**Kick-off: gantry part picker for a plate-cutting line**

Our customers cut steel plate by machine but still lift the parts out by hand. We will build them a gantry on rails with a magnetic gripper. It takes cut parts out of the remaining sheet and sorts them on pallets. We expect to build 12 a year.

**Work**
- Parts up to 1,390 × 1,090 mm, payload 100 kg. Chosen parts only: the rest of the sheet stays down.
- The gripper's middle must reach an area 8 m long and 2.5 m wide, and turn 180 degrees each way.
- Speeds: 1 m/s along the rails and across them, 0.4 m/s up and down, 90 degrees/s turning.
- Parts are picked up and set down between 160 mm (a pallet's deck) and 450 mm above the floor, and carried over anything up to 450 mm.
- A part must go down beside a stack that stands 70 mm higher.

**Site**
- Table and pallets (1,100 × 1,400 mm) fill a strip 3.8 m wide between the rails. Hall columns leave 5.7 m in all.
- Pipework hangs at 3.0 m.
- The hall crane that sets the gantry on its track lifts 2.5 t.
- Supply: three-phase 200 V, 9 kW, and air at 6 bar. Both arrive by the site's floor chain, which drags with up to 500 N.
- Metal dust, 5 to 40 °C, two shifts a day. Floors are not level.

**Safety**
- A carried part stays held if power or air fails.
- The gantry stops before its gripper or load touches a person standing between the rails. The site supplies a fence to ISO 13857.

**Cost**
- Works cost of 110,000 euros, without fence and floor chain.

Processes and suppliers are open.

# The design

**What the brief asks of the structure**

I estimate 140 kg for the head, 150 kg for mast and rotary unit, 310 kg for the carriage and 2,250 kg for the whole gantry. With 100 kg of payload, the lift moves 390 kg, the traverse 700 kg and the travel 2,350 kg. The hardest case is an emergency stop at 1 m/s.

**1. Rails on the floor, not overhead**

A raised runway would let people walk underneath. My mast top reaches 2,712 mm with the beam's underside at 1,025 mm. Raising the beam to 2,000 mm puts the mast at about 3.7 m, into the pipework. So the rails lie on the floor, 4,500 mm apart. Steel feet are levelled on bolts and then grouted, which takes up about 10 mm, the spare thread on the drawn anchors. The floor is to be measured first; deeper dips need longer anchors, and beyond 15 mm longer levelling bolts too.

**2. A closed beam, because the load hangs in front**

The mast runs 645 mm ahead of the beam, so that it can rise past it. This twists the beam with 390 × 9.81 × 0.795 = 3.0 kN m about its middle.
- The beam is a 300 mm square box with 10 mm flanges and 8 mm webs. Its torsion constant is 4A²/Σ(s/t) = 2.2 × 10⁸ mm⁴.
- The same plates as an open section give Σbt³/3 = 0.3 × 10⁶ mm⁴, some 700 times less.
- With I = 1.55 × 10⁸ mm⁴, 700 kg at midspan bends the box by FL³/48EI = 0.4 mm.

The carriage runs on one profile rail on top and one low on the face, about 300 mm apart in height. The hanging 390 kg acts 680 mm ahead of the top rail and loads each block with 3,830 × 0.68 / 0.30 / 2 = 4.3 kN. The carriage's own weight adds less than half of that, and the top pair also carries 700 × 9.81 / 2 = 3.4 kN a block downwards. The blocks are rated at 38.7 kN.

**3. Racks for travel, because wheels would slip**

Driven wheels are cheaper. If half the weight rests on them, friction of 0.15 gives 1.7 kN, and the stop takes 2,350 / (2 × 1,730) = 0.68 m. The light curtain leads the largest plate by 672 mm, and by only 484 mm when the plate is turned. Two racks and pinions give 7,150 N at peak torque and stop in 164 mm, plus about 50 mm for a reaction time of 50 ms.

Each travel drive stands on a swing plate. A spring presses it towards the rack, and a bolt sets the backlash.

**4. One rail guides and the other only carries**

A 20 °C change lengthens the 4.5 m span by about 1 mm. Four eccentric rollers therefore grip the near rail's head, and the far truck floats. Hooks under both rail heads prevent lifting.

**5. Five servo drives** (90 % efficiency)

| Axis | Gives | Needs | Motor speed |
|---|---|---|---|
| Travel, two drives | 2 × 4.8 × 10 × 0.9 / 0.036 = 2,400 N | 2,350 N for 1 m/s², plus up to 500 N for the floor chain; peak torque covers both | 2,650 rpm |
| Traverse | 3.2 × 8 × 0.9 / 0.030 = 770 N | 700 N for 1 m/s² | 2,550 rpm |
| Lift | 9.6 × 20 × 0.9 / 0.030 = 5,760 N | 3,830 N of weight | 2,550 rpm |
| Turn | 2.4 × 30 × 5 × 0.9 = 320 N m | about 45 kg m², so 7 rad/s² | 2,250 rpm |

All motors are rated at 3,000 rpm. The lift's 16 N m brake holds 16 × 20 / 0.030 = 10.7 kN. Buffers on the mast meet the carriage's deck at both ends, so the mast cannot fall through.

**6. Many small magnets that hold without power**

One large magnet would lift the remaining sheet too, and an electromagnet drops its load when power fails. I use 24 permanent magnets of 900 N, each released by a 24 V pulse.
- Each hangs on an air cylinder with 100 mm of stroke. A spring runs it out and air draws it in, so only the chosen magnets touch.
- Four magnets hold 3,600 N against a load of 981 N. The rating falls on thin plate.
- Releasing all of them takes 24 A from a 40 A supply.
- Eight sliding feet carry sensors that permit release only after landing. They ride up 84 mm over a higher stack.

**7. A turn of more than a full circle with a hard stop**

A crossed roller bearing with a 160 mm bore carries the head and lets cables through. A fixed stop cannot allow 180 degrees each way, so a loose ring between gear and bearing adds lost motion and stops the head at 185 degrees.

**8. Materials and processes for twelve a year**

Patterns and dies do not pay at this volume, and the cost aim rules out milling frames from solid.
- Frames are S235, laser-cut or sawn, then welded; the carriage's main plates are screwed together. Guide and rack pads are milled after welding, as welding distorts them.
- Covers and the cabinet's shell are mostly folded DC01.
- The head's plates and hub are 6061 aluminium, to spare the lift.
- Wheels are C45. Pinions are case-hardened 16MnCr5. Travel and turn share one pinion design.

Bought: rails, racks, guides, bearings, servo drives, magnets, cylinders, energy chains, light curtains and switchgear.

**9. Cables and air**

Supply enters at a bracket on the far legs, and so does the signal of the fence's gate switches. Both run through leg and beam to a cabinet behind the beam, which keeps the trucks narrow. One chain behind the beam feeds a junction box on the carriage, and a second hangs between carriage and mast. Head power, bus and air run down inside the mast. On a stop, a contactor cuts the release current, so no magnet can let go.

**Making**
- Cut and weld trucks, beam and mast; mill the pads of beam and mast.
- Mill the seats of the reducers and the slewing bearing.
- Ream dowel holes at the beam-to-leg and mast joints.
- Paint, keeping the seats bare.

**Assembly**
1. Anchor, level and grout the feet; fit rails and racks.
2. Set the trucks on the track with wheels, rollers and drives.
3. Bolt on the beam, then the cabinet.
4. Fit carriage, traverse drive and lift drive.
5. Bring the mast in from the front and close the cheeks on its blocks.
6. Hang the rotary unit, the head's upper plate with its posts, then the magnet plate built on a bench; close the covers.

**Service**
- Nipples feed the guide blocks, front rollers, lift rack and ring gear.
- The long racks are brushed with grease by hand.
- The magnet plate comes off by eight screws from below, once covers and leads are off.

**Check against the brief**
- Payload 100 kg: met by lift and brake; grip on thin or dirty plate to be tested.
- Chosen parts only: to be tested.
- Area: met, 8.94 × 2.76 m between the limit sensors.
- Turn and speeds: met by calculation, also with a large plate held at an angle.
- Heights: met by the gripper. The magnets reach down to 108 mm, and a 6 mm plate travels with its underside at up to 542 mm. A stack beside a part at 450 mm may stand 70 mm higher, so every light curtain must start above 450 + 70 = 520 mm. The lowest begins at 545 mm: met, to be tested with a full stack. From 430 mm, even work near 450 mm would trip it.
- Higher stack: met, 81 mm above the carried plate's top.
- Strip: met, 4,200 mm between the foot plates. Total width: met, 5,124 mm.
- Pipework: met, 2,712 mm with the mast on its upper buffer.
- Crane: 2,250 kg by estimate, to be weighed. The track adds 1,700 kg.
- Supply: motors 7.75 kW plus 0.96 kW at 24 V. Losses, and all axes at once, to be tested against 9 kW. At full rating 0.29 kW is left for losses, too little for five drives, so the controller must cap what all axes draw together at 7.8 kW, a setting that isn't in the model yet. Beside the 0.96 kW, that leaves 0.24 kW for the power supply's own losses. The needs in the table take (2,850 × 1 + 700 × 1 + 3,830 × 0.4 + 320 × 1.57) / 0.9 = 6.2 kW at full speed, which leaves 7.8 − 6.2 = 1.6 kW for the drives' losses, so the cap should cost no speed. Air at 6 bar: met, each cylinder draws in with 160 N against about 20 N of magnet, hanger and rods.
- Floor chain's 500 N: the tow bar sees 500 × 115 / 469 = 123 N/mm² at its lower hole; the 5 mm tube wall under the bar is to be tested. The drag reverses with every run, so the bar's stress swings by 246 N/mm² at a hole and near a weld: its endurance isn't shown. A 12 mm bar would bring the swing down to 109 N/mm²; bar, weld and wall must be worked out for fatigue before release.
- Dust, temperature and two shifts: seals, scrapers and filters fitted; life to be tested. Whether the one fan keeps the cabinet cool enough at 40 °C is still to be calculated from the losses of amplifiers and braking resistor.
- Held on failure: the magnets are permanent and the brakes spring-applied; to be tested.
- Stop before a person: along the rails about 214 mm of the 484 mm between a turned plate and the front light curtain, to be tested. If power fails, the brakes alone give 2 × 8 × 10 / 0.036 = 4,440 N and at full speed need 265 mm plus the way covered before they grip. With guard arms 400 mm shorter, a turned plate would be only 84 mm behind the curtain, at least 265 − 84 = 181 mm too close. I allow 50 ms of reaction and 100 ms for the brakes to grip, so the stop takes 265 + 150 = 415 mm of the 484 mm: met by calculation. As the weight and both times are estimates, the whole stop on the brakes is to be measured with full payload.
- Cost: not costed, so the 110,000 euros stay open until suppliers' prices and shop hours are added up. Welded plate, catalogue drives and the shared pinion serve it.

**Trade-offs I accept**
- The mast's blocks sit only 150 mm apart, which keeps the housing small. Play there grows about elevenfold at a lowered plate. The mast's rails reach further down, so wider spacing is possible.
- The long front arms let a turned plate travel at 1 m/s, but at the track's front end their posts reach about 1.3 m past it. The fence must leave room for them.
- A large plate may turn only when raised: its half-diagonal of 883 mm would strike a truck at the traverse limit. This stays open until the controller blocks such a turn; the model has no such lock.
- The curtains see only someone in the gantry's way, not someone who already stands between the front and rear posts, nor someone who stays below 545 mm. The fence remains necessary. Its gates get switches that stop all axes, with the only reset outside and in full view of the strip. Switches and reset come in the box, and their signal goes by the supply inlet to the safety controller.

**Where a plate can still reach someone, and what the buyer must settle**

Someone who comes in by a gate without a switch can end up between the posts, where no curtain sees him: missed until the gates are wired. The buyer must still say how many gates the fence gets, where the reset overlooks the strip, and whether the floor chain takes the signal cable. The model has the cable from the inlet to the cabinet, but no gates, switches or reset.

design.py (build123d, millimetres) builds the pieces and their assembly, and ends with product, the parts list, where each made piece names the folder of its shop programs. Its other words: bodies: what moves as one, the first standing still; joins: how the copies of a body hold; joints: a tree, each at 0 in the pose drawn; stops: copies that meet at the end of a range; loops: pins that close a linkage; couples: gears, screws, belts and cables; followers: pushed along until they touch; springs: their two ends; cables: drawn only; order: each copy with the way it comes from, and how far; show: about six seconds of the product at work; stands: false if it is held, hung or bolted down; mounted: what a wall, door or bench holds; beside: lies by the product; pushed: stays until it is moved on; yearly: how many are made in a year; spec: the ratings, loads, sizes and flows of such a product; drives: what moves each axis; tools: tool points with their payload; tolerances: datums, sizes and fits that matter, by piece. Part 1 of 7:

FILE: design.py
"""Rail-travelling gantry that sorts cut steel parts with a turning head of 24 magnets."""
import math

from build123d import *


SIDES = (1, -1)  # near side, far side
COARSE = {4: 0.7, 5: 0.8, 6: 1, 8: 1.25, 10: 1.5, 12: 1.75, 16: 2, 20: 2.5}
CLEAR = {4: 4.5, 5: 5.5, 6: 6.6, 8: 9, 10: 11, 12: 13.5, 16: 17.5, 20: 22.5}
SHEET, SHEET_R = 2, 3  # covers and cabinet: thickness, inside radius
CAP_T = 3  # plates that close tube ends
SEAT_PLAY = 0.16  # round large spigots
LEAD_HOLE, GROMMET_LIP = 13, 2  # ways for sensor leads
NUT_HOLE = {4: 6, 5: 7, 6: 9, 8: 11}  # for rivet nuts in thin walls
RIVET_NUT = {4: (10, 4.5), 5: (12, 5.5), 6: (14, 6.5), 8: (16.5, 8)}  # length, and thread at its far end
FITTED_SCREW = {5: (4, 8, 9, 4), 8: (6, 11, 13, 5.5), 12: (10, 16, 18, 9)}  # ISO 7379 by the shoulder's diameter: thread, its length, head, its height
WAY_D, LEAD_WAY = 44, 9  # grommeted holes for a bundle and for one lead


def grid(us, vs):
    return [(u, v) for u in us for v in vs]


def both(value, middle=0):
    return middle - value, middle + value


def ring(d, count, start=0, centre=(0, 0)):
    turns = [math.radians(start + 360 * k / count) for k in range(count)]
    return [(centre[0] + d / 2 * math.cos(a), centre[1] + d / 2 * math.sin(a)) for a in turns]


def row(pitch, count, middle=0):
    return [middle + pitch * (k - (count - 1) / 2) for k in range(count)]


# ---- Gearing: 20 degree involute teeth
MODULE, FINE_MODULE = 3, 2
TRAVEL_TEETH, TRAVERSE_TEETH, LIFT_TEETH, RING_TEETH = 24, 30, 20, 120
BACKLASH = 0.12
TRAVEL_R, TRAVERSE_R, LIFT_R = MODULE * TRAVEL_TEETH / 2, FINE_MODULE * TRAVERSE_TEETH / 2, MODULE * LIFT_TEETH / 2
RACK_FACE, RACK_H, RACK_SINK = 30, 35, 9
FINE_FACE, FINE_H = 20, 25
PINION_L, PINION_HUB, PINION_FACE, FINE_PINION_FACE, SET_SCREW_Z = 70, 50, 32, 26, 52
SHAFT_D, SHAFT_L, SHAFT_COLLAR, COLLAR_L = 32, 77, 40, 12  # output of all reducers
END_THREAD, END_WASHER_D, END_WASHER_T = (12, 28), 40, 4  # DIN 332 DR M12 in the shaft's end; the washer draws the pinion against the collar
KEY_W, KEY_H, KEY_L, KEY_SUNK, KEYWAY_TO = 10, 8, 50, 5, 19.3  # DIN 6885 A
PINION_DROP = COLLAR_L + PINION_L
FLANGE_T, CAP_H, SUN_D, SUN_L = 14, 42, 16, 24
BIG = dict(nose=40, pilot=110, flange=162, bolts=ring(145, 4), body=115, length=144, frame=130, motor_pilot=110, circle=145, screw=8, shaft=24, rotor=70)
ANGLE = dict(BIG, bolts=grid(both(36), both(63)), body=110, length=168, knee=69)
SMALL = dict(nose=54, pilot=100, flange=140, bolts=ring(124, 4), body=105, length=105, frame=80, motor_pilot=70, circle=90, screw=6, shaft=16, rotor=44)
BIG_SEAT, SMALL_SEAT = BIG["pilot"] + SEAT_PLAY, SMALL["pilot"] + SEAT_PLAY
DRIVES = {  # frame, motor length, rotor length, ratio
    "Travel": (BIG, 190, 60, 10), "Traverse": (BIG, 160, 45, 8), "Lift": (ANGLE, 215, 105, 20), "Turn": (SMALL, 120, 55, 30)}

# ---- Track. A rail's origin is on the floor under its middle; +x is outboard.
RAIL_X, RAIL_BASE, RAIL_TOP = 2250, 30, 180  # JIS E 1101 50N rail with a machined head
RAIL_HEAD, RAIL_WEB, RAIL_FOOT, RAIL_TOE = 31, 7, 63, 10  # half widths; thickness of the foot's edge
RACK_TEETH, RACKS = 106, 12
RACK_L = RACK_TEETH * MODULE * math.pi
RACK_Z, RACK_BOLTS = 121, row(240, 5)
TRACK_START, TRACK_L = -5520, RACKS * RACK_L  # ends of the track
TRACK_MID = TRACK_START + TRACK_L / 2
RACK_SCREWS = [m + y for m in row(RACK_L, RACKS) for y in RACK_BOLTS]
FOOT_PITCH, FOOT_W, FOOT_L, FOOT_T, FOOT_R = 1250, 300, 280, 25, 15
NEAR_FEET = [TRACK_START + 120, *row(FOOT_PITCH, 10, 745)]
FAR_FEET = [NEAR_FEET[0], *row(FOOT_PITCH, 9, 800), NEAR_FEET[-1]]
ANCHORS, JACKS = [(-120, -105), (120, 105)], [(-120, 105), (120, -105)]
CLIP_IN, CLIP_OUT, CLIP_L, CLIP_H, CLIP_BOLT = 48, 108, 100, 25, 84
CLIP_HEEL, CLIP_RELIEF = 8, 2  # the clip bears on its heel and on the rail's foot only
RAIL_END_SCREWS = grid(both(16), [164])
STOP_W, STOP_TOP, STOP_T, BUFFER_Z = 120, 265, 25, 222
TRACK_BUFFER, BEAM_BUFFER, MAST_BUFFER = (80, 120, 12, 25), (40, 20, 8, 18), (40, 30, 8, 18)  # diameter, height, stud, its length
DOG_YS, DOG_IN, DOG_OUT, DOG_L, DOG_Z, DOG_SCREW, DOG_JAW = (-1385, 430), 47, 145, 90, (20, 70), 55, 10.8
DOG_BODY, DOG_FLAG, SENSOR_GAP = 85, 18, 4
END_DOG_YS = (-3550, 5990)  # on the far rail; the two on the near rail mark the pallet station
DOG_CAM = (40, 600, 6)  # on each end dog: it covers the sensor from 490 before the buffer to beyond it

# ---- Trucks, drawn for the near side. The origin is on the floor, under the rail and the beam's face.
TRUCK_HALF, TRUCK_T = 100, 12
TRUCK_IN = TRUCK_HALF - TRUCK_T
NOSE_Y, BULKHEAD_Y, TAIL_Y = -600, 800, 1200
TRUCK_BASE, TRUCK_TOP, BAY_TOP = 195, 395, 652
DECK_T, DECK_Y, BULGE_X, BULGE_Y = 16, BULKHEAD_Y + TRUCK_T, 228, 1073
DECK_TOP = TRUCK_BASE + DECK_T
LEG, LEG_WALL, LEG_YS, LEG_TOP = 200, 12, (145, 345), 1005
LEG_FRONT, LEG_BACK, LEG_MID = LEG_YS[0] - LEG / 2, LEG_YS[1] + LEG / 2, sum(LEG_YS) / 2
LEG_CAP_HALF, LEG_CAP_Y, LEG_CAP_T = 155, (5, 465), 20
LEG_BOLTS, LEG_DOWELS = grid(both(128), row(74, 4, 150)), [(-128, 76), (128, 224)]
LEG_WAY, LEG_WAY_D = (0, LEG_YS[0]), 60  # cable way down the leg
FRONT_PORT_Z, REAR_PORT_ZS, CABLE_HOLE, LEG_PLUG_Z = 705, (450, 790), 22, 870
TOW_BOLTS = grid((212, 400), (508, 604))  # either leg can take the tow bracket
GUSSET_X, GUSSET_T, GUSSET_L, GUSSET_H = 65, 12, 165, 150
WHEEL_D, WHEEL_W, WHEEL_YS = 200, 80, (-437, 655)
AXLE_Z = RAIL_TOP + WHEEL_D / 2
BEARING_BORE, BEARING_OD, BEARING_W = 50, 110, 27  # 6310-2RS
WHEEL_SEAT, AXLE_SEAT = BEARING_OD - 0.03, BEARING_BORE + 0.01  # N7 and k5
BEARING_IN = WHEEL_W / 2 - BEARING_W
AXLE_END_D, AXLE_HALF, AXLE_COLLAR, WHEEL_RIB = 45, 84, 60, 98
AXLE_CAP_D, AXLE_CAP_T, AXLE_CAP_PILOT, AXLE_CAP_SCREWS = 115, 8, 70, ring(94, 4, 45)
AXLE_CAP_NOSE = WHEEL_W / 2 + 1.5 - TRUCK_HALF
ROLLER_D, ROLLER_Z, ROLLER_W, ROLLER_YS, ROLLER_PLATE_L = 52, 156, 24, (-563, 1155), 50
ROLLER_STUD, ROLLER_THREAD, ECCENTRIC_D, ECCENTRIC_L, ROLLER_BOSS_D = 40.4, 17, 24, 18, 44  # cam follower KRE 52
ROLLER_X, ROLLER_COLLAR = RAIL_HEAD + ROLLER_D / 2, ROLLER_W + 1
ROLLER_BOSS_H, SPANNER_SLOT = TRUCK_BASE - ROLLER_Z - ROLLER_COLLAR, (-66, 66, 209, 227)
NOSE_NIPPLES = grid(both(ROLLER_X), [285])  # grease the front rollers
HOOK_T, SCRAPER_T, SCRAPER_HALF, SCRAPER_TOP, SCRAPER_SCREWS = 8, 4, 68, 255, grid(both(52), [240])
TRAVEL_PINION = (RAIL_WEB + RACK_H - MODULE + TRAVEL_R, 945)
SWING_T = 15
SWING_TOP = DECK_TOP + SWING_T
SWING_OUTLINE = [(-20, 816), (135, 816), (150, 866), (190, 866), (190, 1026), (120, 1026), (60, 1125), (10, 1125), (-20, 1010)]
PIVOT, BUSH_D, HOLD_DOWN_D, BUSH_FLANGE, BUSH_FLANGE_T = (39, 1100), 20, 25, 36, 4
HOLD_DOWNS = [(10, 840), (165, 892), (165, 1000)]  # with the pivot they surround the drive
BUSH_PLAY, BUSH_RELIEF = 0.1, (2, 0.3)  # under the flange; width and depth of the relief there
SPRING_Y, SPRING_Z, SPRING_X, SPRING_L, SPRING_D, SPRING_WIRE = 840, 248, 130, 50, 24, 4.5
SEAT_T, SEAT_W, SEAT_TOP = 20, 30, 267
DOG_SENSOR, SENSOR_D, DOG_SENSOR_L, SENSOR_L, LANDING_SENSOR_L = (135, 1045), 18, 140, 70, 45
SENSOR_NUT, ROLLER_NUT, MESH_NUT = (SENSOR_D, 24, 4), (20, 30, 10), (10, 16, 8.4)  # thread, across flats, height
DRIVE_WAY = (-62, 340)  # cable way through the bulkhead
CLEAT_SCREWS, CLEAT, CLEAT_X = grid((445, 783), [366]), (36, 20, 312, 378), -70  # cleats on both sides of the rear wheel hold the cables 24 clear of it
CLEAT_WAYS = {"motor": (350, 11), "encoder": (337, 8), "sensor": (326, 5)}  # height and diameter of each cable
BAY_SEAM, COVER_SEAM = BULKHEAD_Y + TRUCK_T / 2, 390
COVER_DECK_SCREWS, COVER_TAIL_SCREWS = grid((850, 1035), [TRUCK_BASE + DECK_T / 2]), grid([TAIL_Y - TRUCK_T / 2], (260, 600))
LID_T, LID_SCREWS = 3, grid(both(60), (BULKHEAD_Y + TRUCK_T / 2, TAIL_Y - TRUCK_T / 2))
HANDLE_D, HANDLE_SPAN, HANDLE_H, HANDLE_R, HANDLE_AT = 10, 190, 42, 15, (40, 1000)
PINION_GUARD = (115, 222, 830, 1066, 105)  # x from, x to, y from, y to, lower edge
TOW_W, TOW_H, TOW_WALL, TOW_Y, TOW_Z = 140, 100, 5, (-127, 195), 625  # bracket for the floor chain, on the far leg
TOW_FLANGE, TOW_FLANGE_T = (65, 425, 485, 680), 10
TOW_X = TRUCK_HALF + TOW_FLANGE_T + TOW_W / 2
TOW_BAR_W, TOW_BAR_H, TOW_BAR_T, INLET_AT = 55, 170, 8, (165, LEG_YS[0])
INLET_SCREWS = grid([0], both(40))

# ---- Guards
TUBE_W, TUBE_H, TUBE_WALL = 45, 75, 3
GUARD_X, POST_L, FRONT_POST_Y, REAR_POST_Y = 232, 837, -1960, 1500  # the front curtain leads a turned plate by 484, for a stop on the brakes alone
FRONT_ARM_Z, FRONT_POST_Z = {1: 245, -1: 328}, {1: 207.5, -1: 190}
REAR_ARM_Z = 888
REAR_POST_Z = FRONT_POST_Z[1]
FRONT_FLANGE_Y, GUARD_FLANGE_L, GUARD_FLANGE_H, GUARD_FLANGE_T, STUB_PITCH = 115, 260, 90, 10, 100
REAR_FLANGE_L, FRONT_BOLTS, REAR_BOLTS = 140, grid(both(100), both(28)), grid(both(52), both(28))
STUB_L = GUARD_X - TUBE_W / 2 - TRUCK_HALF - GUARD_FLANGE_T
FRONT_ARM_Y = (FRONT_POST_Y + TUBE_H / 2, FRONT_FLANGE_Y + (STUB_PITCH + TUBE_W) / 2)
REAR_ARM_Y = (175, REAR_POST_Y - TUBE_H / 2)
CURTAIN, CURTAIN_L, CURTAIN_Z, CURTAIN_CAP, CURTAIN_SOCKET = 30, 440, 575, 24, (26, 4)  # the lowest begins 545 above the floor, clear of a stack of 520
CONDUIT_D, CONDUIT_L, CONDUIT_HEAD = 20, 8, (24, 3)  # conduit thread M20 x 1.5, where a cable goes from arm to post
CURTAIN_SCREWS, PHOTOCELLS, CURTAIN_LEAD, CURTAIN_WAY = both((CURTAIN_L + CURTAIN_CAP) / 2, CURTAIN_Z), (48, 172), 390, 21
STAY_T, STAY_OUTLINE = 6, [(450, 708), (600, 708), (900, 807), (900, 825), (1010, 825), (1010, 900), (450, 900)]
AIR_Y, AIR_PLATE_T, AIR_PLATE_W, AIR_PLATE_Z, REGULATOR_ZS = 215, 5, 90, (860, 1040), (928, 1016)
AIR_SCREWS, REGULATOR_SCREWS = grid(both(28, AIR_Y), [REAR_ARM_Z - 10]), grid(both(32), [0])
GAUGE_STEM, VALVE_STEM = 12, 8
G14, PORT_AT, PORT_DEPTH, BALL_VALVE_L = (13.157, 1.337), (44, 28), 10, 20  # G 1/4; a regulator's port: from its middle, and over its base

# ---- Beam. Heights from here on count from LEVEL; the beam's face is y = 0.
LEVEL = 1000
BEAM_L, BEAM, BEAM_FLANGE, BEAM_WEB = 4870, 300, 10, 8
BEAM_BASE = LEG_TOP + LEG_CAP_T - LEVEL
BEAM_TOP, BEAM_MID = BEAM_BASE + BEAM, BEAM_BASE + BEAM / 2
BEAM_INSIDE = (BEAM - 2 * BEAM_WEB, BEAM - 2 * BEAM_FLANGE)
DIAPHRAGMS, DIAPHRAGM_T, DIAPHRAGM_HOLE = row(690, 7), 6, 200
END_FRAME_T, END_PLATE_T, END_SCREWS, END_WAY, END_WAY_D = 12, 6, grid(both(120), both(118)), (50, -85), 26
DOUBLER_L, DOUBLER_T = 310, 20
HATCHES, HATCH_W, HATCH_H, HATCH_Z, HATCH_SCREWS = (-895, 1725), 250, 190, 215, grid(both(113), both(83))
WEB_WAYS = {"Guard": (both(RAIL_X), 60), "Hose": ([560], 40), "Motor": ([1175], 180), "Control": ([1820], 320)}  # middles and length of the cable slots
WEB_WAY, WAY_Z = (40, 12), 175  # their height and corner
PAD_W, PAD_T, FRONT_GUIDE_Z, TOP_GUIDE_Y = 50, 12, 58, 35
PAD_LEDGE, TAP_WAY = 3, 14  # each pad's seat and reference ledge are milled after welding; the wall behind is open for the tap
GUIDE_W, GUIDE_H, GUIDE_WAIST, GUIDE_PITCH, GUIDE_SINK, BLOCK_H = 28, 26, 20.5, 80, 12, 42  # size 30 profile rail, ISO 12090
BLOCK_W, BLOCK_BODY, BLOCK_L, BLOCK_STEEL, BLOCK_FLANGE, BLOCK_HOLES = 90, 58, 97.4, 70, 16, grid(both(26), both(36))
BEAM_GUIDE_L, BEAM_GUIDE_SCREWS = 4800, row(GUIDE_PITCH, 60)
PAD_LENGTHS = 3  # the pads are butted from lengths that the long-bed mill takes in one setting of the beam
BEAM_RACK_TEETH, BEAM_RACKS, BEAM_RACK_BACK, RACK_PAD_W, RACK_PAD_Y = 152, 5, 230, 30, 225
BEAM_RACK_L = BEAM_RACK_TEETH * FINE_MODULE * math.pi
BEAM_RACK_SCREWS, BEAM_RACK_SCREW_IN = [m + x for m in row(BEAM_RACK_L, BEAM_RACKS) for x in row(280, 4)], 9
BEAM_STOP_X, BEAM_STOP, BEAM_STOP_H, BEAM_STOP_Y, BEAM_BUFFER_Z = 2150, 60, 95, 112, 391
LIMIT_XS, LIMIT_Z, LIMIT_SCREWS = (1505, 1825), 280, grid([0], both(15))
TRAVERSE_LIMIT = 1380  # both limits trip here: 500 before the buffers, and 225 before a lowered head meets a truck
SADDLE_HALF = 250
FAR_LIMIT = (-TRAVERSE_LIMIT - SADDLE_HALF, BEAM_STOP_Y)
STOP_BOX, STOP_BOX_H, STOP_BUTTON_SCREWS = 68, 16, grid(both(26), both(26))
BRACKET, BRACKET_WALL, TRAY_ARMS, TRAY_ARM_L, CABINET_ARMS = 60, 3, row(820, 4, -880), 250, (900, 1900)
BRACKET_TOP = BEAM_BASE + BRACKET
TRAY_X, TRAY_Y, TRAY_H, TRAY_SCREW_Y = (-2330, TRAY_ARMS[2] - 12, 1100), (340, 550), 60, 528
CHAIN_H, CHAIN_CHEEK, CHAIN_PIN, CHAIN_PLAY, CHAIN_SEAT, CHAIN_END_T, CHAIN_SCREW = 56, 12, 20, 0.2, 31, 6, 30
BEAM_CHAIN = dict(width=150, radius=135, fixed=17, bend=5, moving=14)  # links in each stretch
MAST_CHAIN = dict(width=160, radius=120, fixed=5, bend=6, moving=6)
BEAM_CHAIN_Y, MAST_CHAIN_X, MAST_CHAIN_Z = 430, 285, 1378
for chain in (BEAM_CHAIN, MAST_CHAIN):
    chain["pitch"] = 2 * chain["radius"] * math.sin(math.pi / 2 / chain["bend"])
    chain["lead"] = (chain["moving"] - chain["fixed"]) * chain["pitch"]  # from the fixed end's screws to the moving end's
    chain["across"] = 2 * (chain["radius"] + CHAIN_SEAT)

# ---- Cabinet
CABINET_X, CABINET_Y, CABINET_Z, CABINET_SEAM, CABINET_LIP = (705, 2105), (600, 980), (BRACKET_TOP, 815), 522, 32
CABINET_MID, CABINET_ARM_L = sum(CABINET_X) / 2, CABINET_Y[1] - BEAM - 20
CABINET_BOLTS = grid(CABINET_ARMS, (700, 900))
JAMB, JAMB_T, JAMB_Z = 50, 6, (CABINET_Z[0] + CABINET_LIP, CABINET_Z[1] - CABINET_LIP)  # door posts and mullion
BOARD_W, BOARD_XS, BOARD_T, BOARD_Z = 615, both(336.5, CABINET_MID), 5, (230, 775)  # one mounting plate behind each door
STILE, STILE_W, STILES = 30, 15, [x for middle in BOARD_XS for x in both(BOARD_W / 2 - 25, middle)]
BOARD_Y, BOARD_SCREWS = CABINET_Y[0] + SHEET + STILE, grid(STILES, (245, 760))
PANEL_W, PANEL_H, PANEL_GAP = 680, CABINET_Z[1] - CABINET_Z[0] - 8, 4  # the two doors, and how far they stand off their frame
PANEL_XS, PANEL_Y, PANEL_Z = both(PANEL_W / 2 + 2, CABINET_MID), CABINET_Y[1] - SHEET + PANEL_GAP, sum(CABINET_Z) / 2  # PANEL_Y: their inner face
SEAL_W, SEAL_T, SEAL_IN = 16, 6, 2
PANEL_SCREWS = grid([PANEL_W / 2 - SEAL_IN - SEAL_W / 2], row(280, 3))  # of the left door; the right one is its mirror image
HINGE_D, HINGE_L, HINGE_PIN, HINGE_LIFT = 12, 60, 7, 22
HINGE_XS, HINGE_Y, HINGE_ZS = both(PANEL_W + 2 + HINGE_D / 2, CABINET_MID), CABINET_Y[1] - SHEET + HINGE_D / 2, both(240, PANEL_Z)
FAN, FAN_AT, FAN_SCREWS, ISOLATOR_AT, ISOLATOR_SCREWS = 120, (0, -200), grid(both(52.5), both(52.5)), (1975, 460), grid(both(24), both(24))
OUTLET_AT, FILTER, FILTER_T = (0, 250), 125, 8
PANEL_EARTHS, END_EARTH, BEAM_EARTH = grid(both(590, CABINET_MID), [170]), (800, 200), (2010, 240)
AMPLIFIER_XS, EAR, PLUG_L, POWER_DX, ENCODER_DX, SUPPLY_DX = row(105, 5, 1025), 8, 20, -22, 8, -18
STRIP_XS = (1020, 1750)  # the 200 V strip, the 24 V strip
SWITCHGEAR = {  # places on the mounting plates; width, height, depth
    "Servo amplifier": (grid(AMPLIFIER_XS, [585]), 90, 280, 200), "Braking resistor": ([(1338, 585)], 50, 280, 80), "Motion controller": ([(1490, 610)], 90, 240, 170),
    "Safety controller": ([(1600, 670)], 90, 110, 120), "Power supply": ([(1710, 660)], 85, 130, 130), "Supply breaker": ([(1790, 680)], 40, 90, 70), "Mains filter": ([(1875, 610)], 80, 240, 110),
    "Circuit breaker": ([(1975, 660)], 80, 130, 90), "Isolator": ([ISOLATOR_AT], 80, 110, 90), "Contactor": (grid((1580, 1700, 1780), [440]), 55, 90, 110), "Terminal strip": (grid(STRIP_XS, [320]), 400, 60, 55)}
MOTOR_CABLES, ENCODER_CABLE, SUPPLY_CABLE = (11, 13, 10, 11, 11), 8, 18  # diameters; the amplifiers serve traverse, lift, turn, far travel and near travel
CONTROL_CABLES = {  # those that leave the 24 V strip, from left to right
    "carriage signals": 10, "head power": 12, "traverse limit": 5, "final limit": 5, "beam earth": 5, "far limit": 5, "gate switches": 7,
    **{f"{end} {what}": d for end in ("far", "near") for what, d in (("stop button", 6), ("dog sensor", 5), ("front curtain", 7), ("front photocells", 4), ("rear curtain", 7), ("rear photocells", 4))}}
CONTROL_DX = dict(zip(CONTROL_CABLES, row(20, len(CONTROL_CABLES))))
ENTRY = (32, 5)  # height and corner of the cable entries
ENTRIES = {  # middle, length, and the place and diameter of each cable
    "Long entry grommet": (1018, 490, [way for x, d in zip(AMPLIFIER_XS, MOTOR_CABLES) for way in ((x + POWER_DX, d), (x + ENCODER_DX, ENCODER_CABLE))]),
    "Short entry grommet": (1770, 420, [(STRIP_XS[1] + CONTROL_DX[name], d) for name, d in CONTROL_CABLES.items()] + [(ISOLATOR_AT[0] + SUPPLY_DX, SUPPLY_CABLE)])}
TOWER_AT, TOWER_D, TOWER_POLE, TOWER_LAMPS, LAMP_H, TOWER_H, TOWER_SCREWS = (1380, 750), 40, 22, 372, 39, 542, ring(54, 3, 90)

# ---- Carriage. Carriage, mast and head share one origin, on the mast's axis.
AXIS_X, AXIS_Y = 255, -645
PLATE_T, BLOCK_X, FACE_HALF, SADDLE_BACK = 24, 170, 215, 907
FACE_BACK = -AXIS_Y - PAD_T - BLOCK_H
FACE_Y = FACE_BACK - PLATE_T
FACE_BASE = FRONT_GUIDE_Z - BLOCK_W / 2 - 4
SADDLE_Z = BEAM_TOP + PAD_T + BLOCK_H
SADDLE_TOP = SADDLE_Z + PLATE_T
FACE_BLOCK_SCREWS = [(x + u, FRONT_GUIDE_Z + v) for x in both(BLOCK_X) for u, v in BLOCK_HOLES]
SADDLE_BLOCK_SCREWS = [(x + u, TOP_GUIDE_Y - AXIS_Y + v) for x in both(BLOCK_X) for u, v in BLOCK_HOLES]
SADDLE_SCREWS = grid(row(120, 4), [FACE_Y + PLATE_T / 2])
TRAVERSE_PINION = (0, BEAM_RACK_BACK - FINE_H + FINE_MODULE - TRAVERSE_R - AXIS_Y)
RISER_H, RISER_SPIGOT, RISER_BORE = 54, 6, 90
SADDLE_SEAT = BIG["pilot"] + 1.2  # lets the drive slide to set its mesh
SHIM_T = 2  # picked at assembly, so that the cheeks do not strain the blocks
MAST, MAST_WALL, MAST_Z = 140, 6, (200, 1640)
CHEEK_X, CHEEK_T, CHEEK_Y, CHEEK_Z = MAST / 2 + PAD_T + BLOCK_H + SHIM_T, 16, (-75, 270), (673, 915)
SIDE_T, SIDE_TOP = 20, 945
SIDE_IN = CHEEK_X - SIDE_T
SIDE_OUTLINE = [(60, 610), (60, CHEEK_Z[1]), (105, CHEEK_Z[1]), (120, SIDE_TOP), (FACE_Y, SIDE_TOP), (FACE_Y, BEAM_BASE), (372, BEAM_BASE), (317, 145), (317, 353), (280, 400), (213, 450), (213, 573), (150, 610)]
SIDE_PORT, SIDE_PORT_D, SIDE_WINDOWS = (470, 829), 112, [(400, 522, 638, 728), (408, 522, 410, 560)]
SIDE_SCREWS = grid(both(CHEEK_X - SIDE_T / 2), row(60, 4, 215))
MAST_BLOCKS = (717, 867)
CHEEK_BLOCK_SCREWS = [(v, z + u) for z in MAST_BLOCKS for u, v in BLOCK_HOLES]
CHEEK_BOLTS, CHEEK_PIN, CHEEK_PIN_D, JACK_YS, JACK, JACK_L = grid((129, 217), (691, 893)), (140, 792), 20, (95, 185), 20, 110
RIB_H, RIB_T, RIB_L = 12, 10, 330
SIDE_RIB_Y, SIDE_RIB_Z = 278, (420, 655)
FRONT_T, FRONT_WINDOW, FRONT_SCREWS = 16, (-58, 58, 735, 853), grid(both(CHEEK_X + CHEEK_T / 2), row(98, 3, 794))
FRONT_Y = CHEEK_Y[0] - FRONT_T
LIFT_DECK_Y, LIFT_DECK_Z, TIE_Y, TIE_Z = 120, (918, 938), 540, 430
LIFT_DECK_SCREWS, TIE_SCREWS = grid((195, 385, 520), [sum(LIFT_DECK_Z) / 2]), grid([TIE_Y + SIDE_T / 2], (470, 680, 890))
DECK_DOWELS, DECK_DOWEL_D = grid((170, 480), [sum(LIFT_DECK_Z) / 2]), 8
LIFT_PINION, MAST_RACK_X = (MAST / 2 + RACK_H - MODULE + LIFT_R, 1075), 0
LIFT_PLATE_Y, LIFT_PLATE_TOP, LIFT_PLATE_SCREWS = (46, 480), 1190, grid([SIDE_T / 2 - SIDE_IN], row(95, 4, 290))
LIFT_RIB_Y, LIFT_RIB_X, LIFT_RIB_TOE = 210, (SIDE_T - SIDE_IN, -50, 100), 965  # props the lift plate under its pinion: root, knee and toe
LIFT_RIB_SCREWS, SENSOR_TAB = grid((-40, 5, 80), [LIFT_RIB_Y]), (30, 10, 80)
LIFT_COVER_X, LIFT_COVER_BASE, LIFT_COVER_CHAMFER, LIFT_COVER_SCREWS = -244, 975, 45, grid([SIDE_T / 2 - SIDE_IN], row(150, 3, 230))
TOW_SPACERS, TOW_SPACER, TOW_PLATE_T = grid(both(140), [865]), (40, 70, 16), 8
TOW_SCREWS = [(x, y + v) for x, y in TOW_SPACERS for v in both(20)]
TOW_PLATE_Z = SADDLE_TOP + TOW_SPACER[2]
BOX_AT, BOX, BOX_WELL = (-60, BEAM_CHAIN_Y - AXIS_Y), (160, 150, 415), (124, 132, 60)  # junction box
BOX_SCREWS = grid(both(92), both(56))
GLAND_D, GLAND_L = 24, 20  # M20
WELL_GLANDS, SIDE_GLANDS = [(x, y) for y in row(-40, 3) for x in row(40, 3)], grid((-35, 15), row(30, 4, 90))
OUTRIGGER_T, OUTRIGGER_R, OUTRIGGER_Y, OUTRIGGER_Z, OUTRIGGER_X = 10, 15, (335, 555), (140, 365), 405
OUTRIGGER_BOLTS = grid((365, 525), (171, 290))
POST_AT, CHAIN_POST_TOP = (368.5, 447.5), 1142
POST_FACE = POST_AT[1] - TUBE_H / 2
HANGER_T, HANGER_SCREWS, KEY_WAY = 6, grid([360], (1000, 1110)), 13
HOOD, HOOD_AT, HOOD_TILT, HOOD_PLATE_T = (125, 115, 215), (345, 487), 9, 6
HOOD_BOLTS, GAUGE_SCREWS, GAUGE_LEAD = grid([POST_AT[0]], (430, 540)), grid([318], (450, 510)), (312, 560)
HOLDER_T, HOLDER_OFF, HOLDER_SCREWS, PENDANT, PENDANT_AT = 5, 6, grid((-72, -42), [700]), (104, 55, 246), (25, 619)
HOLDER_Y, HOLDER_Z = FRONT_Y - HOLDER_OFF, (594, 719)
PENDANT_SCREWS, HOOK_W = grid(both(22), [75]), 5.4  # studs on its back, which drop into two slots of the holder
CARRIAGE_GREASE, BEAM_GREASE, GREASE_SCREWS, GREASE_OUTLETS, GREASE_H = (340, 810), (0, 220), grid([0], both(22)), both(8), 36
GREASE_INLET, GREASE_SPOUT, GREASE_LEVEL, UNION_L, GALLERY_D = 42, 23, 10, 16, 5.5
NIPPLE_X = 170

# ---- Mast
MAST_FLANGE, MAST_FLANGE_T, MAST_WAY, MAST_TOP_T = 220, 16, 90, 12
MAST_BOLTS, MAST_DOWELS = grid((-92, 0, 92), both(92)), grid(both(92), [0])
MAST_GUIDE_L, MAST_GUIDE_Z = 1160, 825
MAST_GUIDE_SCREWS = row(GUIDE_PITCH, 15)
MAST_RACK_TEETH, MAST_RACK_Z, MAST_RACK_SCREWS, MAST_RACK_SCREW_IN, RACK_BAR = 68, 1275, row(180, 4), 14, (20, 25)
MAST_RACK_PINS = grid((-180, 0), [MAST_RACK_SCREW_IN])
MAST_RACK_L = MAST_RACK_TEETH * MODULE * math.pi
LIFT_UP, LIFT_DOWN = 60, 440
LUG, LUG_X, LUG_BUFFER_Y, LIFT_WARNING = (30, 90, 50), 43, 141, 30  # the limits see the lugs so far before the buffers
LUG_FACES = (LIFT_DECK_Z[0] - LIFT_UP - MAST_BUFFER[1], LIFT_DECK_Z[1] + LIFT_DOWN + MAST_BUFFER[1])
LIFT_LIMIT_ZS = (LIFT_DECK_Z[0] - MAST_BUFFER[1] - LIFT_WARNING, LIFT_DECK_Z[1] + MAST_BUFFER[1] + LIFT_WARNING)
EYE_Z, EYE_PAD = 1590, 60
MAST_LAMP, MAST_LAMP_AT, MAST_LAMP_SCREWS = (50, 22, 118), (-28, 1578), grid([0], both(48))
MAST_GREASE, MAST_TOP_BACK = (48, 108), 145
ARM_Y = POST_FACE - HANGER_T - MAST_CHAIN["across"] - TUBE_W / 2
ARM_Z, ARM_END, ARM_ROOT_T, ARM_ROOT = 1460, 370, 10, (-55, 110, 1412, 1510)
ARM_SCREWS = grid((-35, 25), (1432, 1490))
MAST_PORT, MAST_PORT_D = (38, 1482), 38

# ---- Rotary unit
ROTARY_R, ROTARY_Z, EAR_X, EAR_HALF = 188, (45, 65), 289, 92
NECK, NECK_WINDOW, NECK_WINDOW_R = 175, (-20, 62, 108, 140), 8
TURN_PINION = (MODULE * (TRAVEL_TEETH + RING_TEETH) / 2, 0)
SLEW_BORE, SLEW_OD, SLEW_W, SLEW_PITCH, SLEW_ROLLER, SLEW_SEAT, SLEW_RELIEF = 160, 295, 35, 227.5, 14, 3, 244
SLEW_INNER, SLEW_OUTER, SLEW_SINK = ring(184, 12, 15), ring(270, 12, 15), 10.8
SLEW_Z = ROTARY_Z[0] + SLEW_SEAT - SLEW_W
PEDESTAL_X, PEDESTAL_TOP, PEDESTAL_SCREWS = 110, 112, grid((160, 272), both(76))
SKIRT_R, SKIRT_BASE, SKIRT_SCREWS = ROTARY_R + 0.4, -25, (60, 140, 220, 300)  # the screws by their angles
EAR_FRONT_SCREWS, EAR_END_SCREWS, EAR_BACK_SCREWS = grid((135, 245), [98]), grid(both(45), [98]), grid((185, 245), [98])
GEAR_T, COLLAR_D, COLLAR_T, COLLAR_BORE, COLLAR_SPIGOT = 25, 210, 8.5, 130, 6
GEAR_Z = SLEW_Z - COLLAR_T - GEAR_T
HUB_D, HUB_T, HUB_BOLTS = 330, 47.5, ring(280, 8, 22.5)
TURN_STOP, TURN_BLOCK_HALF, TURN_BLOCK_Y = 185, 18, (149, 183)  # a floating ring lets the head turn so far each way, and no further
STOP_RING_D, STOP_RING_T, TAB_HALF, TAB_R, RING_PIN_R, RING_PIN_D = 290, 8, 15, 174, 125, 10
TAB_MEETS = math.degrees(math.atan2(TURN_BLOCK_HALF, TURN_BLOCK_Y[0]) + math.asin(TAB_HALF / math.hypot(TURN_BLOCK_HALF, TURN_BLOCK_Y[0])))
RING_FLOAT = TURN_STOP - 180 + TAB_MEETS
HOME_AT, HOME_MARK, GEAR_NIPPLE_AT = (0, 163), 6, ring(MODULE * RING_TEETH - 4, 1, 115)[0]  # the home sensor sees a recess in the gear

# ---- Head
HEAD_TOP, HEAD_PLATE_T, GUIDE_PLATE_Z, HEAD_RIM = GEAR_Z - HUB_T, 15, -300, -394
GUIDE_PLATE_TOP = GUIDE_PLATE_Z + HEAD_PLATE_T
HEAD_PLAN = [(95, 298), (204, 198), (488, 198), (543, 130)]  # a quarter, inside the cover
HEAD_SHEET, SHOULDER, SHOULDER_SCREWS = 1.5, [(398, HEAD_TOP), (484, -155)], grid([376], (-160, -30, 30, 160))
HEAD_OPENING, HEAD_POST_D = 215, 25
HEAD_POSTS = grid(both(350), both(165)) + grid(both(110), both(230))
HEAD_POST_L = HEAD_TOP - HEAD_PLATE_T - GUIDE_PLATE_TOP
COVER_SCREWS = [(0, HEAD_PLAN[0][1]), (-300, HEAD_PLAN[1][1]), (300, HEAD_PLAN[1][1])]
COVER_END_SCREW, COVER_LEVELS = 30, (GUIDE_PLATE_Z + HEAD_PLATE_T / 2, HEAD_TOP - HEAD_PLATE_T / 2)
COLUMN, ROW = 100, 115
BANK = grid(row(COLUMN, 3, -3 * COLUMN), row(ROW, 3)) + [(-COLUMN, 0), (0, -ROW), (0, -2 * ROW)]  # half of the magnets
MAGNET_D, MAGNET_H, MAGNET_SCREWS, LEAD_R, LEAD_ANGLE, STROKE = 78, 48, ring(40, 3, 60), 33, 25, 100
MAGNET_FACE, LEAD_AT = HEAD_RIM + 12, ring(2 * LEAD_R, 1, LEAD_ANGLE)[0]  # run out, the faces stay 3 above the soles, so that the feet lie on a carried plate
MAGNET_TOP = MAGNET_FACE + MAGNET_H
HANGER_D, HANGER_ARM, HANGER_H, CUSHION_H, GUIDE_ROD_X, GUIDE_ROD_L = 56, 22, 10, 6, 46, 140
HANGER_Z = MAGNET_TOP + CUSHION_H
SLIDE_D, SLIDE_BUSH_D, SLIDE_BUSH_L, SLIDE_FLANGE_D, SLIDE_FLANGE_T = 12, 14, 15, 20, 1  # guide rods of magnets and feet, and their bushes
REED = (16, 162)  # top of the cylinder's switch: off the axis, height
BARREL_D, BARREL_BORE, BARREL_L, BARREL_NOSE, ROD_D = 30, 25, 170, 22, 10  # ISO 6432, nose M22 x 1.5
FEET, FOOT_TUBE, FOOT_WALL, FOOT_CAP_T, FOOT_SOLE = grid((-5 * COLUMN, -COLUMN, COLUMN, 5 * COLUMN), both(ROW)), 60, 2, 6, -485
FOOT_SCREWS, FOOT_PORT_Z, FOOT_LEAD = grid(both(19), [0]), -418, 48
FOOT_WINDOW, FOOT_WINDOW_Z = 36, -455  # to set the landing sensor
FOOT_HEAD_T, FOOT_ROD_L = 16, 100  # each foot hangs on two rods, and rides up on whatever lies higher than the work
ROD_POSITION = 0.06  # zone of the foot's two tapped holes, so that both rods run free in their bushes
FOOT_TOP = GUIDE_PLATE_TOP + SLIDE_FLANGE_T - FOOT_ROD_L
FOOT_RISE = GUIDE_PLATE_Z - FOOT_TOP
PCB, PCB_T, PCB_AT, PCB_HOLES, STANDOFF_H = (240, 74), 1.6, (-260, -ROW / 2), grid(row(115, 3), both(32)), 15
PCB_CHANNELS, PCB_ROW, PCB_POWER, PCB_SIGNAL = [x + math.copysign(7, x) for x in row(15, 12)], 28, (-108, 8), (45, 28)
VALVES, VALVES_AT, VALVE_SCREWS, VALVE_PITCH = (170, 56, 60), (-260, ROW / 2), grid(both(93), [0]), 11
NODE, NODE_AT, NODE_SCREWS = (60, 110, 70), (-474, 0), grid([0], both(63))

# ---- What it works on
PALLET, PALLETS, PART_T = (1100, 1400, 160), [(-1165, -1105), (135, -1070)], 6


# ======== Features that many pieces share

UP, DOWN = (Align.CENTER, Align.CENTER, Align.MIN), (Align.CENTER, Align.CENTER, Align.MAX)
WAYS = {"+x": (1, 0, 0), "-x": (-1, 0, 0), "+y": (0, 1, 0), "-y": (0, -1, 0), "+z": (0, 0, 1), "-z": (0, 0, -1)}


def on(face, level, points):
    """Places on the face that looks that way, with z pointing out of it. Points give the other two coordinates."""
    k = "xyz".index(face[1])
    return [Location(Plane((*p[:k], level, *p[k:]), x_dir=(0, 1, 0) if k == 0 else (1, 0, 0), z_dir=WAYS[face])) for p in points]


def flanks(level, points):
    return on("+x", level, points) + on("-x", -level, points)


def around(centres, points):
    return [(x + u, y + v) for x, y in centres for u, v in points]


def span(u0, u1, v0, v1, radius=0, mode=Mode.ADD):
    with Locations(((u0 + u1) / 2, (v0 + v1) / 2)):
        if radius:
            RectangleRounded(abs(u1 - u0), abs(v1 - v0), radius, mode=mode)
        else:
            Rectangle(abs(u1 - u0), abs(v1 - v0), mode=mode)


def circles(points, d):
    with Locations(*points):
        Circle(d / 2, mode=Mode.SUBTRACT)


def block(x0, x1, y0, y1, z0, z1, mode=Mode.ADD):
    with Locations(((x0 + x1) / 2, (y0 + y1) / 2, (z0 + z1) / 2)):
        Box(abs(x1 - x0), abs(y1 - y0), abs(z1 - z0), mode=mode)


def disc(d, z0, z1, mode=Mode.ADD):
    with Locations((0, 0, z0)):
        Cylinder(d / 2, z1 - z0, align=UP, mode=mode)


def bosses(places, d, height):
    with Locations(*places):
        Cylinder(d / 2, height, align=UP)


def holes(places, d, depth):
    with Locations(*places):
        Cylinder(d / 2, depth, align=DOWN, mode=Mode.SUBTRACT)


def tapped(places, d, depth):
    """Blind thread; the core hole goes three pitches deeper."""
    holes(places, d, depth)
    holes(places, d - COARSE[d], depth + 3 * COARSE[d])


def lathe(profile):
    """The half section (radius, height) of a round piece."""
    with BuildSketch(Plane.XZ) as section:
        Polygon(*profile, align=None)
    return section.sketch


def hollow(plane, w, h, wall):
    """A rectangular hollow section, EN 10219."""
    with BuildSketch(plane) as section:
        RectangleRounded(w, h, 2 * wall)
        RectangleRounded(w - 2 * wall, h - 2 * wall, wall, mode=Mode.SUBTRACT)
    return section.sketch


def folded(plane, points, t=SHEET, r=SHEET_R):
    """The section of a folded sheet: one face follows the points, and the metal lies to their right."""
    points = [Vector(*p) for p in points]
    ways = [(b - a).normalized() for a, b in zip(points, points[1:])]
    rights = [Vector(w.Y, -w.X) for w in ways]
    shifts = [rights[0], *((a + b) / (1 + a.dot(b)) for a, b in zip(rights, rights[1:])), rights[-1]]
    others = [p + s * t for p, s in zip(points, shifts)]
    with BuildSketch(plane) as section:
        Polygon(*points, *others[::-1], align=None)
        for a, b, mine, other in zip(ways, ways[1:], points[1:], others[1:]):
            inner, outer = (mine, other) if a.cross(b).Z > 0 else (other, mine)
            fillet(section.vertices().sort_by_distance(outer)[0], r + t)
            fillet(section.vertices().sort_by_distance(inner)[0], r)
    return section.sketch


def involute(module, teeth):
    """The outline of a spur gear, with a tooth on +x."""
    pitch = module * teeth / 2
    base, tip, root = pitch * math.cos(math.radians(20)), pitch + module, pitch - 1.25 * module
    roll = lambda r: math.tan(math.acos(min(base / r, 1))) - math.acos(min(base / r, 1))
    half = lambda r: (math.pi * module / 2 - BACKLASH) / (2 * pitch) + roll(pitch) - roll(r)
    at = lambda r, a: (r * math.cos(a), r * math.sin(a))
    foot = max(base, root)
    radii = [foot + (tip - foot) * (k / 4) ** 1.5 for k in range(5)]
    gap = math.pi / teeth
    tooth = [Edge.make_spline([Vector(at(r, way * half(r))) for r in radii]) for way in (-1, 1)]
    tooth += [Edge.make_line(at(root, way * half(base)), at(base, way * half(base))) for way in (-1, 1) if base > root]
    tooth += [Edge.make_three_point_arc(at(tip, -half(tip)), at(tip, 0), at(tip, half(tip))),
              Edge.make_three_point_arc(at(root, half(foot)), at(root, gap), at(root, 2 * gap - half(foot)))]
    return Face(Wire([edge.rotate(Axis.Z, 360 * k / teeth) for k in range(teeth) for edge in tooth]))


def rack_section(module, teeth, height):
    """A rack along x with its back on z = 0; it ends in the middle of a gap."""
    pitch, lean = math.pi * module, module * math.tan(math.radians(20))
    half, root = pitch / 4 - BACKLASH / 2, height - 2.25 * module
    flanks = [p for x in row(pitch, teeth) for p in ((x - half - 1.25 * lean, root), (x - half + lean, height), (x + half - lean, height), (x + half + 1.25 * lean, root))]
    end = teeth * pitch / 2
    return Face(Wire.make_polygon([(x, 0, z) for x, z in ((-end, 0), (-end, root), *flanks, (end, root), (end, 0))]))


def guide_section(play=0):
    w, n, h = GUIDE_W / 2 + play, GUIDE_WAIST / 2 + play, GUIDE_H
    flank = [(w, -play), (w, 0.45 * h), (n, 0.58 * h), (n, 0.68 * h), (w, 0.8 * h), (w, 0.95 * h + play), (w - 0.05 * h, h + play)]
    with BuildSketch(Plane.YZ) as section:
        Polygon(*flank, *((-y, z) for y, z in flank[::-1]), align=None)
    return section.sketch


# ======== Standard parts

def make_cap_screw(d, length):  # ISO 4762
    head, key = {4: (7, 3), 5: (8.5, 4), 6: (10, 5), 8: (13, 6), 10: (16, 8), 12: (18, 10)}[d]
    with BuildPart() as part:
        disc(d, -length, 0)
        disc(head, 0, d)
        with BuildSketch(Plane.XY.offset(d)):
            RegularPolygon(key / 2, 6, major_radius=False)
        extrude(amount=-0.55 * d, mode=Mode.SUBTRACT)
    return part.part


def make_button_screw(d, length):  # ISO 7380
    head, key = {4: (7.6, 2.5), 5: (9.5, 3), 6: (10.5, 4), 8: (14, 5)}[d]
    with BuildPart() as part:
        revolve(lathe([(0, -length), (d / 2, -length), (d / 2, 0), (head / 2, 0), (head / 2, 0.1 * d), (0.42 * head, 0.32 * d), (0.7 * key, 0.55 * d), (0, 0.55 * d)]), Axis.Z)
        with BuildSketch(Plane.XY.offset(0.55 * d)):
            RegularPolygon(key / 2, 6, major_radius=False)
        extrude(amount=-0.35 * d, mode=Mode.SUBTRACT)
    return part.part


def make_hexagon_bolt(d, length):  # ISO 4017
    flats, height = {6: (10, 4), 8: (13, 5.3), 10: (16, 6.4), 12: (18, 7.5), 16: (24, 10), 20: (30, 12.5)}[d]
    with BuildPart() as part:
        with BuildSketch():
            RegularPolygon(flats / 2, 6, major_radius=False)
        extrude(amount=height)
        disc(d, -length, 0)
    return part.part


def make_set_screw(d, length):  # ISO 4026
    with BuildPart() as part:
        disc(d, -length, 0)
        with BuildSketch():
            RegularPolygon(d / 4, 6, major_radius=False)
        extrude(amount=-d / 2, mode=Mode.SUBTRACT)
    return part.part


def make_dowel(d, length):  # ISO 2338
    with BuildPart() as part:
        disc(d, 0, length)
        chamfer(part.edges().filter_by(GeomType.CIRCLE), d / 10)
    return part.part


def make_flange_bolt(d, length):  # DIN 6921
    flats, height, flange, edge = {8: (13, 8.1, 18, 1.2), 12: (16, 11.5, 26, 1.8)}[d]
    with BuildPart() as part:
        with BuildSketch():
            RegularPolygon(flats / 2, 6, major_radius=False)
        extrude(amount=height)
        revolve(lathe([(0, -length), (d / 2, -length), (d / 2, 0), (flange / 2, 0), (flange / 2, edge), (0.6 * flats, 2 * edge), (0, 2 * edge)]), Axis.Z)
    return part.part


def make_fitted_screw(d, length):  # ISO 7379; origin where its shoulder seats
    thread, tip, head, height = FITTED_SCREW[d]
    with BuildPart() as part:
        disc(thread, -tip, 0)
        disc(d - 0.03, 0, length)
        disc(head, length, length + height)
        with BuildSketch(Plane.XY.offset(length + height)):
            RegularPolygon(d / 4, 6, major_radius=False)
        extrude(amount=-0.6 * height, mode=Mode.SUBTRACT)
    return part.part


def make_countersunk_screw(d, length):  # ISO 10642
    with BuildPart() as part:
        revolve(lathe([(0, -length), (d / 2, -length), (d / 2, -0.62 * d), (1.12 * d, 0), (0, 0)]), Axis.Z)
        with BuildSketch():
            RegularPolygon(d / 3, 6, major_radius=False)
        extrude(amount=-0.36 * d, mode=Mode.SUBTRACT)
    return part.part


def make_sleeve(d, bore, height):
    with BuildPart() as part:
        disc(d, 0, height)
        disc(bore, 0, height, Mode.SUBTRACT)
    return part.part


def make_slide_bush():
    with BuildPart() as part:
        disc(SLIDE_FLANGE_D, 0, SLIDE_FLANGE_T)
        disc(SLIDE_BUSH_D, SLIDE_FLANGE_T - SLIDE_BUSH_L, 0)
        disc(SLIDE_D + 0.04, -SLIDE_BUSH_L, SLIDE_FLANGE_T, Mode.SUBTRACT)
    return part.part


def make_nut(d, flats, height):
    with BuildPart() as part:
        with BuildSketch():
            RegularPolygon(flats / 2, 6, major_radius=False)
            Circle(d / 2, mode=Mode.SUBTRACT)
        extrude(amount=height)
    return part.part


def make_jam_nut():  # ISO 4035 M10 x 1.25
    return make_nut(ROD_D, 16, 5)


def make_rivet_nut(d):  # its small head lies flush, and the folded collar is left off
    length, thread = RIVET_NUT[d]
    with BuildPart() as part:
        revolve(lathe([(NUT_HOLE[d] / 2, 0), (NUT_HOLE[d] / 2, -length), (d / 2, -length), (d / 2, thread - length), (0.58 * d, thread - length), (0.58 * d, 0)]), Axis.Z)
    return part.part


def make_earth_stud():  # ISO 13918 PT, drawn as one with its nuts and ring lug
    with BuildPart() as part:
        with BuildSketch(Plane.XY.offset(1)):
            RegularPolygon(5, 6, major_radius=False)
        extrude(amount=11)
        disc(7.5, 0, 1)
        disc(6, 1, 16)
    return part.part


def make_standoff():  # M4, male and female
    with BuildPart() as part:
        with BuildSketch():
            RegularPolygon(3.5, 6, major_radius=False)
        extrude(amount=STANDOFF_H)
        disc(4, -8, 0)
        disc(4, STANDOFF_H - 9, STANDOFF_H, Mode.SUBTRACT)
    return part.part


def make_anchor():  # M16 with washer and nut, drawn down to the floor
    with BuildPart() as part:
        with BuildSketch(Plane.XY.offset(3)):
            RegularPolygon(12, 6, major_radius=False)
        extrude(amount=15)
        disc(30, 0, 3)
        disc(16, -RAIL_BASE, 28)
    return part.part


def make_buffer(d, height, stud, stud_length):
    with BuildPart() as part:
        disc(d, 0, height)
        fillet(part.edges().sort_by(Axis.Z)[-1], d / 10)
        disc(stud, -stud_length, 0)
    return part.part


def make_grommet(t, w, h=None, r=None):
    """For a round hole, or a slot with corners r, in a wall of that thickness under z = 0. The bead that is pushed through is a twentieth of a small hole."""
    with BuildPart() as part:
        for grow, z0, z1, mode in ((0, -t, 0, Mode.ADD), (GROMMET_LIP, 0, GROMMET_LIP, Mode.ADD), (min(w / 20, 0.8), -t - GROMMET_LIP, -t, Mode.ADD), (-GROMMET_LIP, -t - GROMMET_LIP, GROMMET_LIP, Mode.SUBTRACT)):
            with BuildSketch(Plane.XY.offset(z0)):
                if h:
                    RectangleRounded(w + 2 * grow, h + 2 * grow, r + grow)
                else:
                    Circle(w / 2 + grow)
            extrude(amount=z1 - z0, mode=mode)
    return part.part


def make_entry_grommet(middle, length, cables):  # a split seal that grips each cable in a hole of its size
    with BuildPart() as part:
        for grow, z0, z1 in ((0, -SHEET, 0), (5, 0, 14), (1, -SHEET - GROMMET_LIP, -SHEET)):
            with BuildSketch(Plane.XY.offset(z0)):
                RectangleRounded(length + 2 * grow, ENTRY[0] + 2 * grow, ENTRY[1] + grow)
                for x, d in cables:
                    circles([(x - middle, 0)], d)
            extrude(amount=z1 - z0)
    return part.part


def make_eye_bolt():  # DIN 580 M12
    with BuildPart() as part:
        with Locations(Pos(0, 0, 26) * Rot(90, 0, 0)):
            Torus(21, 6)
        block(-30, 30, -10, 10, -5, 4, Mode.SUBTRACT)
        disc(30, 0, 10)
        disc(12, -20.5, 0)
    return part.part


def make_key():
    with BuildPart() as part:
        with BuildSketch(Plane.YZ.offset(SHAFT_D / 2 - KEY_SUNK)):
            with Locations((0, KEY_L / 2 + 8 - SHAFT_L)):
                SlotOverall(KEY_L, KEY_W, rotation=90)
        extrude(amount=KEY_H)
    return part.part

def make_bearing_ring(outer):
    """6310; the row of balls is drawn as a ridge on the inner ring."""
    pitch, middle, ball = (BEARING_BORE + BEARING_OD) / 4, BEARING_W / 2, 8
    edge, gap, skin = (BEARING_OD / 2, 0.1, pitch + 6) if outer else (BEARING_BORE / 2, 0, pitch - 8)
    with BuildPart() as part:
        revolve(lathe([(edge, 0), (skin, 0), (skin, 1), (pitch + gap, 1), (pitch + gap, middle - ball), (pitch + gap + ball, middle), (pitch + gap, middle + ball),
                       (pitch + gap, BEARING_W - 1), (skin, BEARING_W - 1), (skin, BEARING_W), (edge, BEARING_W)]), Axis.Z)
        chamfer(part.edges().filter_by(GeomType.CIRCLE).group_by(SortBy.RADIUS)[-1 if outer else 0], 1.5)
    return part.part


def make_slew_outer_ring():
    p, h, c = SLEW_PITCH / 2 + 0.25, SLEW_ROLLER * 0.707, SLEW_W / 2
    with BuildPart() as part:
        revolve(lathe([(p, 0), (SLEW_OD / 2, 0), (SLEW_OD / 2, SLEW_W - 1), (SLEW_OD / 2 - 1, SLEW_W), (p, SLEW_W), (p, c + h), (p + h, c), (p, c - h)]), Axis.Z)
        holes(on("-z", 0, SLEW_OUTER), CLEAR[10], SLEW_W)
        holes(on("-z", 0, SLEW_OUTER), 17.5, SLEW_SINK)
    return part.part


def make_slew_inner_ring():
    p, h, c = SLEW_PITCH / 2, SLEW_ROLLER * 0.707, SLEW_W / 2
    with BuildPart() as part:
        revolve(lathe([(SLEW_BORE / 2, 0), (p - 0.25, 0), (p - 0.25, c - h), (p, c - h), (p + h, c), (p, c + h), (p - 0.25, c + h), (p - 0.25, SLEW_W), (SLEW_BORE / 2, SLEW_W)]), Axis.Z)
        chamfer(part.edges().filter_by(GeomType.CIRCLE).group_by(SortBy.RADIUS)[0], 1)
        holes(on("-z", 0, SLEW_INNER), 10, SLEW_W)
    return part.part


def make_guide(length, screws):
    with BuildPart() as part:
        extrude(guide_section(), amount=length / 2, both=True)
        holes(on("+z", GUIDE_H, grid(screws, [0])), CLEAR[8], GUIDE_H)
        holes(on("+z", GUIDE_H, grid(screws, [0])), 14, GUIDE_SINK)
    return part.part


def make_guide_block():
    with BuildPart() as part:
        block(*both(BLOCK_STEEL / 2), *both(BLOCK_BODY / 2), 6, BLOCK_H)
        block(*both(BLOCK_STEEL / 2), *both(BLOCK_W / 2), BLOCK_H - BLOCK_FLANGE, BLOCK_H)
        block(*both(BLOCK_L / 2), *both(BLOCK_BODY / 2 - 1), 6, BLOCK_H - 2)  # end caps with wipers
        extrude(guide_section(0.15), amount=BLOCK_L, both=True, mode=Mode.SUBTRACT)
        holes(on("+z", BLOCK_H, BLOCK_HOLES), 10, BLOCK_FLANGE)
    return part.part


# ======== Servo drives. A reducer's origin is its flange face, with the motor toward +z.

def motor_seat(size):
    """Where the motor sits on its reducer."""
    return Pos(0, 0, size["knee"]) * Rot(0, 90, 0) * Pos(0, 0, size["length"]) if "knee" in size else Pos(0, 0, size["length"])


def motor_screws(size):
    return ring(size["circle"], 4, 45)
